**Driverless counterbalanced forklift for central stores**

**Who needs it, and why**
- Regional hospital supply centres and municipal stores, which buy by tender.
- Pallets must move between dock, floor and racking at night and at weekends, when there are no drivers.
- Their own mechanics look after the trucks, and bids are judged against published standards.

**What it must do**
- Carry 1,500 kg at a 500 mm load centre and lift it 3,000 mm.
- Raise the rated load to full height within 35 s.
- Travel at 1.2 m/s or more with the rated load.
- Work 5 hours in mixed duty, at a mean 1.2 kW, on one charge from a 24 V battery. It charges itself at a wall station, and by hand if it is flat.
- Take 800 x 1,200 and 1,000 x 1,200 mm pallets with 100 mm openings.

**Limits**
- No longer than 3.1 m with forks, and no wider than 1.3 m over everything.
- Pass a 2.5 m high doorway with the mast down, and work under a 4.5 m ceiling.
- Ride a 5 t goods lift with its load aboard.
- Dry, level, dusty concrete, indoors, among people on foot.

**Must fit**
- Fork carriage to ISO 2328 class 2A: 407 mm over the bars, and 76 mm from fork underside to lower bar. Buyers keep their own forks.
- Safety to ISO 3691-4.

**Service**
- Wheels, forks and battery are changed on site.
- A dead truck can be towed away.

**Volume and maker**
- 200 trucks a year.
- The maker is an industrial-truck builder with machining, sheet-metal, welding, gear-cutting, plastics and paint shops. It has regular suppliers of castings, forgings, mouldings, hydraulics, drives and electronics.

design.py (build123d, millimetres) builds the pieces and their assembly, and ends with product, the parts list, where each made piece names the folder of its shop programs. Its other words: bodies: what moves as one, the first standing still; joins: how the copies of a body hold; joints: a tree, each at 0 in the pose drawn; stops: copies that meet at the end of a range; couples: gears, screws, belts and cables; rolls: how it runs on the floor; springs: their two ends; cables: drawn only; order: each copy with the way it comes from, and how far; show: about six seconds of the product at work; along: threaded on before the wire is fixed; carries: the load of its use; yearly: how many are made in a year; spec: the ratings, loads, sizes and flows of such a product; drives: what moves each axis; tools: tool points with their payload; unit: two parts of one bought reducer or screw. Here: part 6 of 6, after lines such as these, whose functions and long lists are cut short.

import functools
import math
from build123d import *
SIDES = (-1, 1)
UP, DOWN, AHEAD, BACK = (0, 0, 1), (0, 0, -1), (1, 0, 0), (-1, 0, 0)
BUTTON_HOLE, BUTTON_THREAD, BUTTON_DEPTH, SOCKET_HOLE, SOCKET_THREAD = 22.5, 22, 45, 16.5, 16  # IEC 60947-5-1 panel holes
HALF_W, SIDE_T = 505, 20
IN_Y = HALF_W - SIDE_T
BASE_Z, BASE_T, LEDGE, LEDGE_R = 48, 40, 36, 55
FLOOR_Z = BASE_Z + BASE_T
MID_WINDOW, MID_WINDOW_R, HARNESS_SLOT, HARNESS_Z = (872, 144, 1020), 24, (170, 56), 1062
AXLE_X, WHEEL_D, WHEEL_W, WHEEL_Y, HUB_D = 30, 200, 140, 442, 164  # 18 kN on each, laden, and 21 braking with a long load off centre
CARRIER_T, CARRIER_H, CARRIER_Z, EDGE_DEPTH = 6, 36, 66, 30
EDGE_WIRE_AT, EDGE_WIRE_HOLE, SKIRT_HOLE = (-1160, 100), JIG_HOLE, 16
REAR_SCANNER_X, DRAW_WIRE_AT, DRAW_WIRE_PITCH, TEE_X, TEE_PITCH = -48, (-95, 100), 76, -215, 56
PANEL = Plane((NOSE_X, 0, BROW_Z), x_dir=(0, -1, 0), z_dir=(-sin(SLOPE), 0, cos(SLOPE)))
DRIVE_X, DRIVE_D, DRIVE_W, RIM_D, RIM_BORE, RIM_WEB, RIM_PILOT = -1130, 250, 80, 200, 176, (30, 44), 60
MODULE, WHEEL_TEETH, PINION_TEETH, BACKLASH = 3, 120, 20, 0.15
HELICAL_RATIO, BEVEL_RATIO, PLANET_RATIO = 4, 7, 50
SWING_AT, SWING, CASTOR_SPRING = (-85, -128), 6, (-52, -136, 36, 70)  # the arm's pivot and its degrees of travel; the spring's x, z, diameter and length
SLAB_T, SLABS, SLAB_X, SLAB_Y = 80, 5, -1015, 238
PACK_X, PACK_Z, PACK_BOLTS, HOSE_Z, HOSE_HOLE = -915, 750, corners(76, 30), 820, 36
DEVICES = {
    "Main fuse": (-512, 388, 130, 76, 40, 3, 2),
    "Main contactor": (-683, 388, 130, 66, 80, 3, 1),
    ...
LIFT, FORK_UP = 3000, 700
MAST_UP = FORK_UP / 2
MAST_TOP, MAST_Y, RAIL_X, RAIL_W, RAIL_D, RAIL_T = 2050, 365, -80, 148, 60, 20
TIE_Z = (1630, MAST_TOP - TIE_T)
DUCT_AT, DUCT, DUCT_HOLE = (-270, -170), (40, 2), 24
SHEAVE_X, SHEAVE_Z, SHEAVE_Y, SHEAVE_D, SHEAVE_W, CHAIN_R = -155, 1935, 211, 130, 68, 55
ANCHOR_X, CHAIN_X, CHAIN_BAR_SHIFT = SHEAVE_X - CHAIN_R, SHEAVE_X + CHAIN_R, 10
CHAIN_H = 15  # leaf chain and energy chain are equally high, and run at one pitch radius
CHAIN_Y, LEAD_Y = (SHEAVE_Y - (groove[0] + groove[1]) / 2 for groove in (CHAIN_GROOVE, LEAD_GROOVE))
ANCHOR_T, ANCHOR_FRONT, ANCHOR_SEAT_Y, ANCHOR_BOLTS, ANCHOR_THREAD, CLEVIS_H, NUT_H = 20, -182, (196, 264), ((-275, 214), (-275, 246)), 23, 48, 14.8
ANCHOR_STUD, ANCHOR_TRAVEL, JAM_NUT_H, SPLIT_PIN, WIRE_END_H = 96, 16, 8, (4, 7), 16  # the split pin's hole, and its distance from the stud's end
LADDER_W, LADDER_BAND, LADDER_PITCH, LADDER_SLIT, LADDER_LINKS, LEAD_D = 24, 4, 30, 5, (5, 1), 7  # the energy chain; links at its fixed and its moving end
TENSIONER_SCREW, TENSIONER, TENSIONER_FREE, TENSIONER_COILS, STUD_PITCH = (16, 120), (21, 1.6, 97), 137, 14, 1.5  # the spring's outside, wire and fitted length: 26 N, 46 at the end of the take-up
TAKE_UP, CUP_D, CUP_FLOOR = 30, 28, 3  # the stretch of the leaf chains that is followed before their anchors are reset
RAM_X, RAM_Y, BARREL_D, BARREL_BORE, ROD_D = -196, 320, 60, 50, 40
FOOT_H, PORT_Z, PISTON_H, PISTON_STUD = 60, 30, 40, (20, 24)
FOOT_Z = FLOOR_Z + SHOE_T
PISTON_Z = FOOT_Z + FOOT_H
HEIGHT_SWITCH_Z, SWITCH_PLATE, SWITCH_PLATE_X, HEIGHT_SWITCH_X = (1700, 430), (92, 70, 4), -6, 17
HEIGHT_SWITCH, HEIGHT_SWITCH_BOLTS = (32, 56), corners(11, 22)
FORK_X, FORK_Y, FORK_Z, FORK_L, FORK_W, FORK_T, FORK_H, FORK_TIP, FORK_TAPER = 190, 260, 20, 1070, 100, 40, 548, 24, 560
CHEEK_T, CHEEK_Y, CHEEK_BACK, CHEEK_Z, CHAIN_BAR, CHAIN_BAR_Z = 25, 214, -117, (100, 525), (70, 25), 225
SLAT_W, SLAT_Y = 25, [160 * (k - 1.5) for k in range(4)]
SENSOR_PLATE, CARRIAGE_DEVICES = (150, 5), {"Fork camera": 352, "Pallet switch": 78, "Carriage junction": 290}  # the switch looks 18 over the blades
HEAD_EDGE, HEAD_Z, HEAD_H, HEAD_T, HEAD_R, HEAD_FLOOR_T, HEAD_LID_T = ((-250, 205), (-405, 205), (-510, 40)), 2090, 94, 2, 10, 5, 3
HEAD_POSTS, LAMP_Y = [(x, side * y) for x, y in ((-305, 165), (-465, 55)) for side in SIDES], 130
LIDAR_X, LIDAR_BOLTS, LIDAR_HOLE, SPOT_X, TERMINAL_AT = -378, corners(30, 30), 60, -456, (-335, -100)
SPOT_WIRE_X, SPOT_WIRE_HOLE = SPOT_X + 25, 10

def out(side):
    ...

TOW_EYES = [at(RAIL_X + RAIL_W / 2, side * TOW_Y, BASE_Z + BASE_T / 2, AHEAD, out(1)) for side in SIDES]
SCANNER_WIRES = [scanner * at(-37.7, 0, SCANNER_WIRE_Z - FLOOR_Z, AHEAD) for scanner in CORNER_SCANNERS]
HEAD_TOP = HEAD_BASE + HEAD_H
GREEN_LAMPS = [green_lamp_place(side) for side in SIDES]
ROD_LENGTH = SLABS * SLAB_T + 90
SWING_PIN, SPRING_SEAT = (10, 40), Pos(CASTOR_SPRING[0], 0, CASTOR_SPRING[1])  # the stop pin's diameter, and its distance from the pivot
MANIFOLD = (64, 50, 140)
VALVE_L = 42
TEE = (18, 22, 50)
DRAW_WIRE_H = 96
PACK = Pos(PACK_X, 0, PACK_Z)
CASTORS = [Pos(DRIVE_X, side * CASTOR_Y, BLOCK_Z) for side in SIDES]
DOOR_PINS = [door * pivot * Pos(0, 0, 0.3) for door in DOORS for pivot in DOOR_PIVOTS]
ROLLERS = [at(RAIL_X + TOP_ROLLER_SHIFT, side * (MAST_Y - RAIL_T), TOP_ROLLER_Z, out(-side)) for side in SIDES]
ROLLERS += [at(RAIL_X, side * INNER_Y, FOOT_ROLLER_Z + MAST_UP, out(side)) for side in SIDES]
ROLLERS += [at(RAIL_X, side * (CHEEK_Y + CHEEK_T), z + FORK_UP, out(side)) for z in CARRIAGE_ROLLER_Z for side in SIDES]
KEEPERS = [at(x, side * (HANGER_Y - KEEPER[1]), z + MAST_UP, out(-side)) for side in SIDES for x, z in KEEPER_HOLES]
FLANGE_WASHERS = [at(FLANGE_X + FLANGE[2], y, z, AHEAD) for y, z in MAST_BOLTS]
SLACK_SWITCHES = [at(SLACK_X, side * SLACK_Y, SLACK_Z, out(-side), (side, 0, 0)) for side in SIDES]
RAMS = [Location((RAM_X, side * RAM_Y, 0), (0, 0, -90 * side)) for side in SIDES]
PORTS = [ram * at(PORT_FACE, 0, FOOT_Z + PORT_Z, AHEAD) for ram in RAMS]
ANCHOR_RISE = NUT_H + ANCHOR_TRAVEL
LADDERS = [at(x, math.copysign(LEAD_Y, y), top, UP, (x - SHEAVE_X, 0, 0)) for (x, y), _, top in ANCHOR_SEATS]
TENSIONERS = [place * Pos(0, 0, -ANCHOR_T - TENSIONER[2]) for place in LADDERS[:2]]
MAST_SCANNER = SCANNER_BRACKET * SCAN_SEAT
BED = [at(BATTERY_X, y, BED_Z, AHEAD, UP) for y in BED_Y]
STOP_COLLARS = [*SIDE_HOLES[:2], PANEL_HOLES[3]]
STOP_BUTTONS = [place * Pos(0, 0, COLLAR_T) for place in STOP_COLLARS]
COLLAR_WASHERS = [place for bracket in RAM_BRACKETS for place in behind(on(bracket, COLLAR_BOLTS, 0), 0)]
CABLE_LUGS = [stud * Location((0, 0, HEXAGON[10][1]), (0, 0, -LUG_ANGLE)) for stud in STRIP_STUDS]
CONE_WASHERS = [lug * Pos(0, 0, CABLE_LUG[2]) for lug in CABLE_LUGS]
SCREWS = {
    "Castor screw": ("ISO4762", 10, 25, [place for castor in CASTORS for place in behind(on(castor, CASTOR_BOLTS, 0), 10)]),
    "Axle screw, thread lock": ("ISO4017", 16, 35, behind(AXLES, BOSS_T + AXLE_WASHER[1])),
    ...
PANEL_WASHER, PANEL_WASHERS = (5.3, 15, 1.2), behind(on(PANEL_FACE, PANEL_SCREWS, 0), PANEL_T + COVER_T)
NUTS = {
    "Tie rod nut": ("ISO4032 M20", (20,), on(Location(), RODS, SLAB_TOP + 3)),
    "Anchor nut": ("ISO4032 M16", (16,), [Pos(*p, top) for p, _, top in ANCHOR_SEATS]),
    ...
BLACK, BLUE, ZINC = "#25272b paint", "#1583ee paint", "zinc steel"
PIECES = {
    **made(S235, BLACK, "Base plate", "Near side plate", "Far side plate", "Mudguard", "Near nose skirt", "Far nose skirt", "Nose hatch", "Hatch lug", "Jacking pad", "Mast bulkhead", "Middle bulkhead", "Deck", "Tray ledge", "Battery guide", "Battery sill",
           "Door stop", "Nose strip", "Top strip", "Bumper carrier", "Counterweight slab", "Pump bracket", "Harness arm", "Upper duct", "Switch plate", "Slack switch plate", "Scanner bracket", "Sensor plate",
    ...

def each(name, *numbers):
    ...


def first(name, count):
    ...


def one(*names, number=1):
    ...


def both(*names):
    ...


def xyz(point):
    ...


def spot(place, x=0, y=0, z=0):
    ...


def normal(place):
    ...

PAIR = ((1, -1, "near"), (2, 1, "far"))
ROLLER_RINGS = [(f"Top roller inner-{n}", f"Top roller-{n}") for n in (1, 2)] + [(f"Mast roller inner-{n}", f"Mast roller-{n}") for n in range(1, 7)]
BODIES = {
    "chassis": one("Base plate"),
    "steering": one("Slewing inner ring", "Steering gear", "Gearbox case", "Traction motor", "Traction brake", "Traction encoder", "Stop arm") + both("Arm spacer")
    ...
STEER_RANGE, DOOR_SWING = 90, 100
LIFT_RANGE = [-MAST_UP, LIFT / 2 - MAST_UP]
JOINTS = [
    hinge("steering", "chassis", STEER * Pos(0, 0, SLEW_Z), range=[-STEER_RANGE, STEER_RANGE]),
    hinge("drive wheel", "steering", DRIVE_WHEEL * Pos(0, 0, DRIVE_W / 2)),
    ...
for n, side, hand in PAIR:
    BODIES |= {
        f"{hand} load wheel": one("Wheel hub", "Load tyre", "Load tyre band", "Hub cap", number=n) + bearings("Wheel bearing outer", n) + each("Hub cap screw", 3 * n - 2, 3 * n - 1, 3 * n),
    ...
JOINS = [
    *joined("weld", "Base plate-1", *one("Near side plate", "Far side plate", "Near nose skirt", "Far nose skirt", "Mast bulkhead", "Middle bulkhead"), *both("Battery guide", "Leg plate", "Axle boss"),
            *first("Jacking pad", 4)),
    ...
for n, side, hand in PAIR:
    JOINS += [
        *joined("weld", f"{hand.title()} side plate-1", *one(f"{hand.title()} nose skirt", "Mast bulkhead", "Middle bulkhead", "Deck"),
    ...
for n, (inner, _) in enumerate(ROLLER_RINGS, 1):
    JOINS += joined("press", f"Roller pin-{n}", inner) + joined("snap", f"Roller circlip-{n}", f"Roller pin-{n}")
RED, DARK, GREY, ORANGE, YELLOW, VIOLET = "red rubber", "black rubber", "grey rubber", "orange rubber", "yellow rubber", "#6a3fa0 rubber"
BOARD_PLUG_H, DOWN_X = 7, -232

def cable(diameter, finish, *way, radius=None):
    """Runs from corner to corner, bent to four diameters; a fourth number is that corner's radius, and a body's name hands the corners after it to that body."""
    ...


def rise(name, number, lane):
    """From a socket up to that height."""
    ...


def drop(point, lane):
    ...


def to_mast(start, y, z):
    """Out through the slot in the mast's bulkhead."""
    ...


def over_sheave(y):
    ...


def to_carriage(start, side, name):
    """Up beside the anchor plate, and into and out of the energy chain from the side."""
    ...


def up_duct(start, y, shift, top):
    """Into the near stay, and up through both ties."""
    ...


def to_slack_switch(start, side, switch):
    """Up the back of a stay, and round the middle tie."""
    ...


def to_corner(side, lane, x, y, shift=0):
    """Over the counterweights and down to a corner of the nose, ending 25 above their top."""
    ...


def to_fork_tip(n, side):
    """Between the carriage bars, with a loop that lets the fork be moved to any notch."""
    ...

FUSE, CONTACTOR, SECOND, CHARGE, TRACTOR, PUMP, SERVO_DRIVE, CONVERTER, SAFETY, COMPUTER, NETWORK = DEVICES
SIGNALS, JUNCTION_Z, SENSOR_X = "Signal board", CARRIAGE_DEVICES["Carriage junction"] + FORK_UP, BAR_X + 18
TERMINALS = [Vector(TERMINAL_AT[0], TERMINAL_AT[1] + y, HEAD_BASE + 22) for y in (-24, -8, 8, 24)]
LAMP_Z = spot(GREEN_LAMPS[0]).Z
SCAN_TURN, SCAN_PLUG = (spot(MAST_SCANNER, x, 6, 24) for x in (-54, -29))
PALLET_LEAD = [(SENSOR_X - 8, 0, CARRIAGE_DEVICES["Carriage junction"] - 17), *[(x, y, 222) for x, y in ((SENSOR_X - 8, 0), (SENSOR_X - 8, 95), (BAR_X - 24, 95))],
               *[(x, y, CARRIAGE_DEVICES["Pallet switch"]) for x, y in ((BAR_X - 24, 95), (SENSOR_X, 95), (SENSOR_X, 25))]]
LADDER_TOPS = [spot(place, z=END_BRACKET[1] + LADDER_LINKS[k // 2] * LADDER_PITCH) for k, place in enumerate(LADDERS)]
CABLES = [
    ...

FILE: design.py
    cable(4, DARK, *rise(SAFETY, 12, 1070), *to_corner(1, 1070, -1288, 458, 12), (-1288, 458, EDGE_WIRE_AT[1]), (-1250, IN_Y - 6, EDGE_WIRE_AT[1]), (EDGE_WIRE_AT[0], IN_Y - 18, EDGE_WIRE_AT[1]),
          (EDGE_WIRE_AT[0], HALF_W + LEDGE + 12, EDGE_WIRE_AT[1]), (EDGE_WIRE_AT[0], HALF_W + LEDGE + 12, CARRIER_Z + 13), radius=14),
    # between the legs, and on the mast
    cable(6, YELLOW, *to_mast((SAFETY, 14), -20, HARNESS_Z - 16), (DOWN_X, -50, HARNESS_Z - 16), (DOWN_X, -50, FLOOR_Z + 10), (-150, -50, FLOOR_Z + 10), (-110, 0, FLOOR_Z + 10),
          (REAR_SCANNER_X - 29, 0, FLOOR_Z + 10)),
    cable(6, YELLOW, *to_mast((SAFETY, 27), 62, HARNESS_Z + 14), (-358, 62, HARNESS_Z + 14), (-358, SCAN_TURN.Y, HARNESS_Z + 14), (-140, SCAN_TURN.Y, HARNESS_Z + 14),
          (-140, SCAN_TURN.Y, SCAN_TURN.Z), SCAN_TURN, SCAN_PLUG),
    cable(5, YELLOW, *to_mast((SAFETY, 9), 20, HARNESS_Z - 16), (DOWN_X, 84, HARNESS_Z - 16), (DOWN_X, 84, FLOOR_Z + 15), (DRAW_WIRE_AT[0] - 31, 84, FLOOR_Z + 15)),
    *[cable(4, DARK, *to_mast((SAFETY, number), side * 68, HARNESS_Z - 10), (-365, side * 68, HARNESS_Z - 10), (-365, side * (MAST_Y + 3), HARNESS_Z - 10), (-2, side * (MAST_Y + 3), HARNESS_Z - 10),
            (-2, side * (MAST_Y - 6), HARNESS_Z - 10 - side * 60), (-2, side * (MAST_Y - 6), z + side * 90), (HEIGHT_SWITCH_X, side * (MAST_Y - 6), z + side * 55),
            (HEIGHT_SWITCH_X, side * (MAST_Y - 6), z + side * HEIGHT_SWITCH[1] / 2)) for number, side, z in zip((4, 24), SIDES, HEIGHT_SWITCH_Z)],
    *[to_slack_switch((SAFETY, number), side, switch) for number, side, switch in zip((28, 29), SIDES, SLACK_SWITCHES)],
    # sensor head
    cable(7, GREY, *up_duct((NETWORK, 3), -62, -3.5, HEAD_TOP - 27), (DUCT_AT[0] + 2, -20, HEAD_TOP - 27), (LIDAR_X + 38, -20, HEAD_TOP - 27)),
    cable(6, GREY, *up_duct((SIGNALS, 8), -20, 4, HEAD_TOP - 37), (DUCT_AT[0] + 4, TERMINALS[0].Y, HEAD_TOP - 37, 20), *drop(TERMINALS[0], HEAD_TOP - 37)),
    cable(4, GREY, *drop(TERMINALS[1], LAMP_Z)[::-1], spot(GREEN_LAMPS[0], z=-90), spot(GREEN_LAMPS[0], z=-BUTTON_DEPTH)),
    cable(4, GREY, *drop(TERMINALS[2], LAMP_Z - 8)[::-1], (-315, -50, LAMP_Z), (-315, 60, LAMP_Z), spot(GREEN_LAMPS[1], z=-90), spot(GREEN_LAMPS[1], z=-BUTTON_DEPTH)),

    cable(4, GREY, *drop(TERMINALS[3], LAMP_Z - 12)[::-1], (SPOT_WIRE_X, -45, LAMP_Z - 20), (SPOT_WIRE_X, 0, LAMP_Z - 20), (SPOT_WIRE_X, 0, HEAD_Z - 38)),
    # carriage: its two leads, made for constant flexing at 7.5 diameters, run in the energy chains
    to_carriage((SAFETY, 13), -1, "Carriage junction"),
    to_carriage((NETWORK, 2), 1, "Fork camera"),
    cable(4, DARK, "carriage", *[(x, y, z + FORK_UP) for x, y, z in PALLET_LEAD]),
    *[to_fork_tip(n, side) for n, side in enumerate(SIDES)],
    cable(1, "stainless steel", (*DRAW_WIRE_AT, FLOOR_Z + DRAW_WIRE_H), "carriage", (*DRAW_WIRE_AT, CHAIN_BAR_Z + FORK_UP - WIRE_END_H)),
    # the main hose, 250 bar, at the least radius of EN 853; steel pipes 12 x 1.5 from the tee to the rams
    cable(16, DARK, spot(PACK, MANIFOLD[0] + 18, 0, HOSE_Z - PACK_Z), (TEE_X, 0, HOSE_Z), (TEE_X, 0, FLOOR_Z + TEE[2] + 14), radius=130),
    *[cable(12, ZINC, *[(x, side * y, FOOT_Z + PORT_Z) for x, y in ((TEE_X, TEE[1] + 14), (TEE_X, 100), (RAM_X, 190))], spot(port, z=VALVE_L)) for side, port in zip(SIDES, PORTS)],
    # the energy chains' side bands between their end links, drawn round
    *[cable(8, "#3a3d44 plastic", f"{hand} tensioner", fixed + shift, *over_sheave(fixed.Y + shift.Y), moving + shift, radius=CHAIN_R)
      for (_, _, hand), fixed, moving in zip(PAIR, LADDER_TOPS[:2], LADDER_TOPS[2:]) for shift in (Vector(0, k * (LADDER_W / 2 - LADDER_BAND), 0) for k in SIDES)],
    # leaf chains BL534, drawn round
    *[cable(CHAIN_H, "blackened steel", (ANCHOR_X, side * CHAIN_Y, TIE_Z[0] + ANCHOR_RISE + CLEVIS_H - 10), *over_sheave(side * CHAIN_Y),
            (CHAIN_X, side * CHAIN_Y, CHAIN_BAR_Z + CHAIN_BAR[1] + FORK_UP + ANCHOR_RISE + CLEVIS_H - 10), radius=CHAIN_R) for side in SIDES],
]

# ---------------------------------------------------------------- order of assembly


def put(copies, way=None, travel=0, **more):
    copies = [copies] if isinstance(copies, str) else copies
    return {"put": copies, **({"from": xyz(way), "travel": travel} if way else {}), **more}


def fit(name, places, travel, *numbers):
    """These copies come in along their own axes, a step for each direction."""
    ways = {}
    for number in numbers or range(1, len(places) + 1):
        ways.setdefault(tuple(normal(places[number - 1])), []).append(f"{name}-{number}")
    return [put(copies, way, travel) for way, copies in ways.items()]


def drive_in(*names, more=10):
    return [step for name in names for step in fit(name, SCREWS[name][3], SCREWS[name][2] + more)]


def run_on(name, *numbers, travel=60):
    return fit(name, NUTS[name][2], travel, *numbers)


def built(name, steps, way=None, travel=0):
    """Is put together aside, and goes in as one."""
    return [{"group": name, "steps": steps}, put(f"@{name}", way, travel)]


def sideways(name, travel, sign=1):
    return [put(f"{name}-{n}", out(side * sign), travel) for n, side, _ in PAIR]


def roller_steps(*numbers):
    parts = [lambda n: [f"Roller pin-{n}"], lambda n: list(ROLLER_RINGS[n - 1]), lambda n: [f"Roller circlip-{n}"], lambda n: [f"Thrust plug-{n}"]]
    return [put(part(n), normal(ROLLERS[n - 1]), 70) for part in parts for n in numbers]


def bearing_steps(name, n, way):
    return [put(one(f"{name} inner", f"{name} outer", number=k), way, 80) for k in (2 * n - 1, 2 * n)]


def anchor_steps(*numbers):
    return [step for n in numbers for step in (*built(f"chain anchor {n}", [put(f"Chain anchor-{n}"), put(f"Anchor nut-{n}", DOWN, 100)], UP, 100), *run_on("Anchor lock nut", n),
                                               *run_on("Anchor jam nut", n), put(f"Anchor split pin-{n}", AHEAD, 30))]


def ladder_steps(n, end):
    """An end of an energy chain is screwed to its holder on the bench."""
    way = xyz(spot(LADDERS[n - 1], 1) - spot(LADDERS[n - 1]))
    steps = [put(f"Energy chain holder-{n}"), put(end, way, 40), put(each("End bracket screw", 2 * n - 1, 2 * n), way, 30)]
    return [*built(f"energy chain end {n}", steps, UP, 50), put(f"Cable tie-{n}", in_place="tied")]


def side_steps(n, side, hand):
    welded = [put(f"{hand.title()} side plate-1"), put(f"Door stop-{n}", out(-side), 30), put(f"Nose strip-{n}", BACK, 60), put(f"Top strip-{n}", UP, 120), put(f"Mudguard-{n}", out(side), 100)]
    return built(f"{hand} side", welded, out(side), 100)


CHASSIS_STEPS = [
    put("Base plate-1"), put(first("Jacking pad", 4), DOWN, 20), put(one("Middle bulkhead", "Mast bulkhead"), UP, 50), put(both("Battery guide"), UP, 1200), put(both("Battery sill"), UP, 1100), put(both("Tray ledge"), UP, 400), put("Deck-1", BACK, 100),
    put(both("Leg plate"), UP, 100), put(both("Axle boss"), UP, 200), *side_steps(*PAIR[0]), *side_steps(*PAIR[1]), put(one("Near nose skirt", "Far nose skirt"), BACK, 300),
    put(both("Castor block"), DOWN, 320), *[put(each("Counterweight slab", 2 * k + 1, 2 * k + 2), UP, 900) for k in range(SLABS)],
    put(first("Tie rod", 4), UP, ROD_LENGTH + 10), put(first("Tie rod washer", 4), UP, 60), *run_on("Tie rod nut"),
]
for n, side, hand in PAIR:
    rings = [one("Wheel bearing inner", "Wheel bearing outer", number=k) for k in (2 * n - 1, 2 * n)]
    wheel = [put(f"Wheel hub-{n}"), put(one("Load tyre", "Load tyre band", number=n), out(side), WHEEL_W + 10), put(rings[0], out(-side), 50), put(f"Wheel spacer-{n}", out(side), 120), put(rings[1], out(side), 50)]
    CHASSIS_STEPS += [
        put(one("Castor plate", "Castor fork", "Castor arm", "Castor spring", "Castor wheel", number=n), DOWN, 220), put(f"Axle-{n}", out(side), 200), put(f"Axle washer-{n}", out(-side), 50),
        *built(f"{hand} load wheel", wheel, out(side), 160), put(f"Wheel locknut-{n}", out(side), 60), put(f"Hub cap-{n}", out(side), 30),
    ]
DRIVE_STEPS = [
    put(one("Gearbox case", "Gearbox input", "Gearbox layshaft", "Gearbox output")), *built("drive wheel", [put("Drive rim-1"), put(one("Drive tyre", "Drive tyre band"), out(1), DRIVE_W + 10)], out(-1), 200), *drive_in("Rim screw, thread lock"),
    put("Steering gear-1", UP, 50), put(one("Slewing outer ring", "Slewing inner ring"), UP, 50), *drive_in("Inner ring screw"), put("Drive plate-1", UP, 50), *drive_in("Outer ring screw"),
    put(both("Arm spacer"), UP, 60), put("Stop arm-1", UP, 50), *drive_in("Arm screw"),
    put(one("Traction motor", "Traction rotor", "Traction brake", "Traction encoder"), UP, 200), *drive_in("Motor screw"),
    put(one("Planetary case", "Planetary output", "Planetary input"), UP, 120), *drive_in("Planetary screw"), put("Steering pinion-1", DOWN, 60), put("Pinion washer-1", DOWN, 30),
    *drive_in("Pinion screw, thread lock"), put(one("Steering motor", "Steering rotor"), UP, 60), *drive_in("Servo screw"),
    put(one("Angle encoder", "Angle pinion"), UP, 120), *drive_in("Angle encoder screw"),
    put(both("Stop post", "Steering limit switch"), UP, 40), put(both("Steering buffer"), UP, 40), *drive_in("Stop post screw", "Limit switch screw"),
]
CARRIAGE_STEPS = [
    put("Chain bar-1"), *sideways("Carriage plate", 50), put(both("Carriage bar"), AHEAD, 50), put("Sensor plate-1", BACK, 40), *roller_steps(5, 6, 7, 8), *anchor_steps(3, 4), put("Wire end-1", DOWN, 20),
    *ladder_steps(3, "Energy chain moving end-1"), *ladder_steps(4, "Energy chain moving end-2"), *drive_in("Holder screw, thread lock"),
    put(one(*CARRIAGE_DEVICES), AHEAD, 60), *drive_in("Carriage device screw"),
]
INNER_MAST_STEPS = [
    put("Inner rail-1"), put(both("Inner tie") + one("Bridge"), BACK, 50), put("Inner rail-2", AHEAD, 200), *sideways("Track bar", 50), put(both("Carriage stop"), UP, 30), *drive_in("Carriage stop screw"),
    put(both("Sheave hanger"), BACK, 150), put(both("Ram lug"), BACK, 100), *sideways("Sheave pin", 90, -1), *roller_steps(3, 4),
]
RAM_STEPS, FORK_STEPS, DOOR_STEPS = [], [], []
for n, side, hand in PAIR:
    sheave = [put(f"Sheave-{n}"), *bearing_steps("Sheave bearing", n, out(-side)), put(f"Sheave bore circlip-{n}", out(-side), 40)]
    INNER_MAST_STEPS += [*built(f"{hand} sheave", sheave, out(-side), 80), put(f"Sheave pin circlip-{n}", out(-side), 50), *fit("Chain keeper, thread lock", KEEPERS, 120, 2 * n - 1, 2 * n)]
    ram = [put(one("Ram barrel", "Ram gland", "Rod wiper", "Ram breather", "Ram rod", "Ram piston", "Piston seal", number=n)), put(f"Ram shoe-{n}", DOWN, 20), put(f"Ram shoe screw, thread lock-{n}", DOWN, 35)]
    RAM_STEPS += built(f"{hand} ram", ram, DOWN, MAST_TOP + 100)
    fork = [put(f"Fork-{n}"), put(f"Fork tip sensor-{n}", out(1), 30), put(each("Tip sensor screw", 2 * n - 1, 2 * n), out(1), 30)]
    FORK_STEPS += built(f"{hand} fork", fork, out(side), 250)
    door = [put(f"Door-{n}"), put(one("Latch housing", "Latch handle", number=n), out(side), 40), *run_on("Latch nut", n)]
    DOOR_STEPS += [*built(f"{hand} door", door, out(side), 60), *[put(f"Door pivot, thread lock-{k + 1}", path=[xyz(spot(DOOR_PINS[k], z=25) - spot(DOOR_PINS[k])), [-100, -side * 100, 0]]) for k in (2 * n - 2, 2 * n - 1)],
                   *[put(f"{name}-{n}", path=[[0, -side * 60, 0], [100, 0, 0]]) for name in ("Latch cam", "Cam screw, thread lock")]]
MAST_STEPS = [
    put("Near outer rail-1"), put(one("Top tie", "Middle tie") + both("Mast bracket"), BACK, 250), put("Far outer rail-1", AHEAD, 200), put(one("Upper duct") + both("Mast stay"), BACK, 150),
    put(both("Mast flange"), BACK, 50), put(both("Ram bracket", "Slack switch plate"), BACK, 80), *sideways("Switch plate", 50), put("Scanner bracket-1", UP, 50), *roller_steps(1, 2),
    *built("inner mast", [*INNER_MAST_STEPS, *built("carriage", CARRIAGE_STEPS, DOWN, 900)], DOWN, MAST_TOP + MAST_UP),
    *[put(f"Anchor plate-{n}", path=[[0, 0, -70], [0, side * 300, 0]]) for n, side, _ in PAIR], *drive_in("Anchor plate screw"), *anchor_steps(1, 2),
    *sideways("Ram collar", 150), *RAM_STEPS, *drive_in("Ram head screw"), *fit("Hose-burst valve", PORTS, 40),
    *ladder_steps(1, "Energy chain fixed end-1"), *ladder_steps(2, "Energy chain fixed end-2"), put(both("Tensioner spring"), DOWN, 130), put(both("Tensioner cup"), DOWN, 130),
    put(both("Tensioner screw, thread lock"), DOWN, 160), put("Stay grommet-1", out(1), 30),
    put(both("Height switch"), AHEAD, 60), *drive_in("Height switch screw"), *[put(one("Slack chain switch", "Slack switch lever", number=n), UP, 100) for n in (1, 2)], *drive_in("Slack switch screw"),
    put(one("Safety scanner", "Scanner cap", number=4), normal(MAST_SCANNER), 100), *drive_in("Mast scanner screw"),
]
REST_STEPS = [put("Backrest hoop-1"), put(first("Backrest slat", len(SLAT_Y)), AHEAD, 60), put("Backrest rail-1", DOWN, 40), put(both("Backrest strap"), AHEAD, 100)]
HEAD_STEPS = [
    put("Head floor-1"), put("Head wall-1", UP, 50), put("Head back-1", AHEAD, 30), put(one("Head grommet", "Spot grommet"), UP, 20), put(one("Navigation lidar", "Head terminal block") + first("Lid spacer", len(HEAD_POSTS)), UP, 110),
    *drive_in("Lidar screw", "Terminal screw"), put(one("Blue spot", "Blue spot lens"), DOWN, 40), *run_on("Spot nut", travel=25), *fit("Green lamp", GREEN_LAMPS, 60), *run_on("Green lamp nut", travel=50),
]
TRAY_STEPS = [
    put("Electrical plate-1"), put(one(*DEVICES) + first("Board spacer", 4), UP, 100), put("Signal board-1", UP, 100), *drive_in("Device screw", "Board screw"),
]
PANEL_WAY = PANEL.z_dir
PANEL_STEPS = [
    put("Control panel-1"), put(one("Touch screen", "Screen glass"), PANEL_WAY, 60), put("Stop collar-3", PANEL_WAY, 20),
    put(first("Selector", 3) + one("Start button", "Mode key switch", "Service socket", "Pendant socket") + each("Stop button", 3), PANEL_WAY, 60), *run_on("Screen nut"), *run_on("Panel fitting nut"), *run_on("Socket nut"),
]
NOSE_STEPS = [
    put("Nose cover-1"), put("Camera window-1", BACK, 20), put("Camera mount-1", AHEAD, 300), put("Nose camera-1", AHEAD, 300), *drive_in("Camera screw"),
    put("Seam gutter-1", DOWN, 20), put("Seam seal-1", UP, 20),
    *built("control panel", PANEL_STEPS, PANEL_WAY, 80), *drive_in("Panel screw"), *fit("Panel washer", PANEL_WASHERS, 25), *run_on("Panel nut", travel=25),
]
ORDER = [
    *CHASSIS_STEPS, *drive_in("Castor screw", "Axle screw, thread lock", more=100), *drive_in("Hub cap screw"),
    *built("drive unit", DRIVE_STEPS, UP, 1200), *drive_in("Drive plate screw"),
    *built("hatch", [put("Nose hatch-1"), put(both("Hatch lug"), AHEAD, 30)], BACK, 100), *drive_in("Hatch screw"),
    put(one("Hose tee", "Height encoder"), UP, 200), *drive_in("Floor screw"), *fit("Towing eye", TOW_EYES, 50),
    put("Edge lead grommet-1", out(1), 30), *fit("Scanner grommet", SCANNER_WIRES, 20),
    *[put(one("Safety scanner", "Scanner cap", number=n), UP, 250) for n in (1, 2, 3)], *drive_in("Scanner screw"),
    put(one("Hose grommet", "Pump hose grommet", "Harness grommet", "Window grommet"), AHEAD, 40), *built("mast", MAST_STEPS, UP, 1200),
    put(each("Mast shim", 1, 2), UP, 950), put(each("Mast shim", 3, 4), UP, 250), *fit("Mast washer", FLANGE_WASHERS, 30), *drive_in("Mast screw"),
    *[put(f"Ram foot screw-{n}", path=[[0, 0, 60], [0, -side * 120, 0], [300, 0, 0]]) for n, side, _ in PAIR],
    *sideways("Ram shim", 150), *fit("Collar washer", COLLAR_WASHERS, 30), *drive_in("Collar screw, thread lock"),
    *FORK_STEPS, put(both("Fork lock"), UP, 60), *built("backrest", REST_STEPS, UP, 500), *drive_in("Backrest screw, thread lock"),
    put("Head riser-1", UP, 50), *built("sensor head", HEAD_STEPS, UP, 150), *drive_in("Riser screw"), put("Head lid-1", UP, 60), *drive_in("Lid screw"),
    put("Canopy-1", UP, 100), *drive_in("Canopy screw, thread lock"),
    put("Pump bracket-1", UP, 550), *drive_in("Pump bracket screw, thread lock"), put("Horn-1", BACK, 60), *drive_in("Horn screw"),
    put("Power pack-1", UP, 450), *drive_in("Power pack screw, thread lock", more=200), put("Pressure transmitter-1", UP, 30),
    put("Harness arm-1", UP, 300), *drive_in("Harness arm screw"), put("Cable clamp-1", UP, 50), *drive_in("Cable clamp screw"),
    *DOOR_STEPS, *[put(one("Battery roller shaft", "Battery roller", number=n), path=[[0, 0, 100], [4, 0, 0], [0, 0, 1000]]) for n in range(1, len(BED) + 1)], *drive_in("Out-stop screw"), put(both("Battery packer"), UP, 1100),
    put("Battery-1", UP, 1100), *drive_in("Battery screw, thread lock", more=900),
    *built("electrical plate", TRAY_STEPS, UP, 350), *drive_in("Tray screw"), put(both("Fan"), UP, 150), *drive_in("Fan screw"),
    *fit("Stop collar", STOP_COLLARS, 20, 1, 2), *fit("Stop button", STOP_BUTTONS, 60, 1, 2), *[put(one("Amber lamp", "Amber lens", number=n), out(side), 60) for n, side, _ in PAIR],
    put(one("Main key switch", "Charger data link"), out(-1), 60), put(one("Charging plate") + both("Charging strip"), out(-1), 60), *run_on("Side fitting nut", travel=50), *run_on("Strip nut"),
    *fit("Cable lug", CABLE_LUGS, 40), *fit("Conical washer", CONE_WASHERS, 40), *run_on("Lug nut"),
    *drive_in("Data link screw", "Charging plate screw"),
    put("Bumper carrier-1", BACK, 1500), *drive_in("Carrier screw"), put("Contact edge-1", BACK, 1500),
    *built("nose", NOSE_STEPS, BACK, 400), *drive_in("Nose cover screw"), put("Crest strip-1", UP, 20), put("Top cover-1", UP, 200), *drive_in("Top cover screw"),
]

# ---------------------------------------------------------------- ratings

PAYLOAD, LOAD_CENTRE, TOP_SPEED = 1500, 500, 1380  # kg, mm, mm a second
WHEEL_TURN = 360 / (math.pi * DRIVE_D)
product = {
    "name": "Driverless counterbalanced forklift, 1,500 kg",
    "yearly": 200,
    "pieces": PIECES,
    "bodies": BODIES,
    "joins": JOINS,
    "joints": JOINTS,
    "stops": [
        {"joint": "lift", "at": LIFT_RANGE[0], "between": ["Ram piston-1", "Ram barrel-1"]},
        {"joint": "lift", "at": LIFT_RANGE[1], "between": ["Ram piston-1", "Ram gland-1"]},
        *[{"joint": f"{hand} door", "at": 0, "between": one("Door", "Door stop", number=n)} for n, _, hand in PAIR],
        *[{"joint": f"{hand} castor arm", "at": end, "between": one("Castor arm", "Castor fork", number=n)} for n, _, hand in PAIR for end in (0, SWING)],
        *[{"joint": f"{hand} tensioner", "at": end, "between": one(name, "Anchor plate", number=n)} for n, _, hand in PAIR for end, name in ((0, "Energy chain holder"), (TAKE_UP, "Tensioner cup"))],
    ],
    "springs": [
        *[{"copy": f"Castor spring-{n}", "from": [f"{hand} castor arm", xyz(spot(CASTORS[n - 1] * SPRING_SEAT))], "to": [f"{hand} castor", xyz(spot(CASTORS[n - 1] * SPRING_SEAT, z=CASTOR_SPRING[3]))]}
          for n, _, hand in PAIR],
        *[{"copy": f"Tensioner spring-{n}", "from": [f"{hand} tensioner", xyz(spot(TENSIONERS[n - 1]))], "to": ["chassis", xyz(spot(TENSIONERS[n - 1], z=TENSIONER[2]))]} for n, _, hand in PAIR],
    ],
    "couples": [
        {"follows": "layshaft", "drive": "drive wheel", "ratio": BEVEL_RATIO, "between": ["Gearbox layshaft-1", "Gearbox output-1"], "unit": True},
        {"follows": "traction rotor", "drive": "layshaft", "ratio": -HELICAL_RATIO, "between": ["Gearbox input-1", "Gearbox layshaft-1"], "unit": True},
        {"follows": "pinion", "drive": "steering", "ratio": -WHEEL_TEETH / PINION_TEETH, "between": ["Steering pinion-1", "Steering gear-1"]},
        {"follows": "angle pinion", "drive": "steering", "ratio": -WHEEL_TEETH / PINION_TEETH, "between": ["Angle pinion-1", "Steering gear-1"]},
        {"follows": "steering rotor", "drive": "pinion", "ratio": PLANET_RATIO, "between": ["Planetary input-1", "Planetary output-1"], "unit": True},
        {"follows": "carriage", "drive": "lift", "ratio": 1, "cable": True},
    ],
    "rolls": {"along": AHEAD, "driven_by": "drive wheel", "wheels": [["drive wheel", "Drive tyre-1"], *[[f"{hand} {joint}", f"{name}-{n}"] for n, _, hand in PAIR
                                                                                                       for joint, name in (("load wheel", "Load tyre"), ("castor wheel", "Castor wheel"))]]},
    "drives": [
        {"joint": "drive wheel", "by": ["Traction motor-1", "Traction rotor-1"], "rated": 250, "peak": 600, "speed": round(TOP_SPEED * WHEEL_TURN), "brake": True},
        {"joint": "steering", "by": ["Steering motor-1", "Steering rotor-1"], "rated": 330, "peak": 650, "speed": 60},
        {"joint": "lift", "by": ["Ram barrel-1", "Ram piston-1"], "rated": 47000, "peak": 49000, "speed": 51, "brake": True},  # both rams, at 120 and 125 bar; the brake is the pack's holding valve
    ],
    "tools": [{"on": f"Fork-{n}", "at": [FORK_X + LOAD_CENTRE, side * FORK_Y, FORK_Z + FORK_T + FORK_UP], "payload_kg": PAYLOAD / 2} for n, side, _ in PAIR],
    "carries": [{"on": both("Fork"), "newtons": round(PAYLOAD * 9.81)}],
    "cables": CABLES,
    "order": ORDER,
    "show": [
        {"move": {"lift": LIFT_RANGE[0]}, "seconds": 1},
        {"move": {"drive wheel": 900 * WHEEL_TURN}, "seconds": 1.5},
        {"move": {"lift": LIFT_RANGE[1]}, "seconds": 2},
        {"move": {"lift": 0, "drive wheel": 0}, "seconds": 2},
        {"move": {"steering": STEER_RANGE}, "seconds": 0.8},
        {"move": {"steering": 0}, "seconds": 0.8},
    ],
    "spec": {
        "grams": 2500000,
        "volts": 24,
        "run_hours": 5,  # in mixed duty, at a mean 1.2 kW
        "flows": [{"of": "oil", "bar": 160, "in": xyz(spot(port, z=VALVE_L - 2)), "out": xyz(spot(ram, z=PISTON_Z + MAST_UP / 2)), "bore": 7} for port, ram in zip(PORTS, RAMS)],  # tested a quarter over the relief setting
    },
}
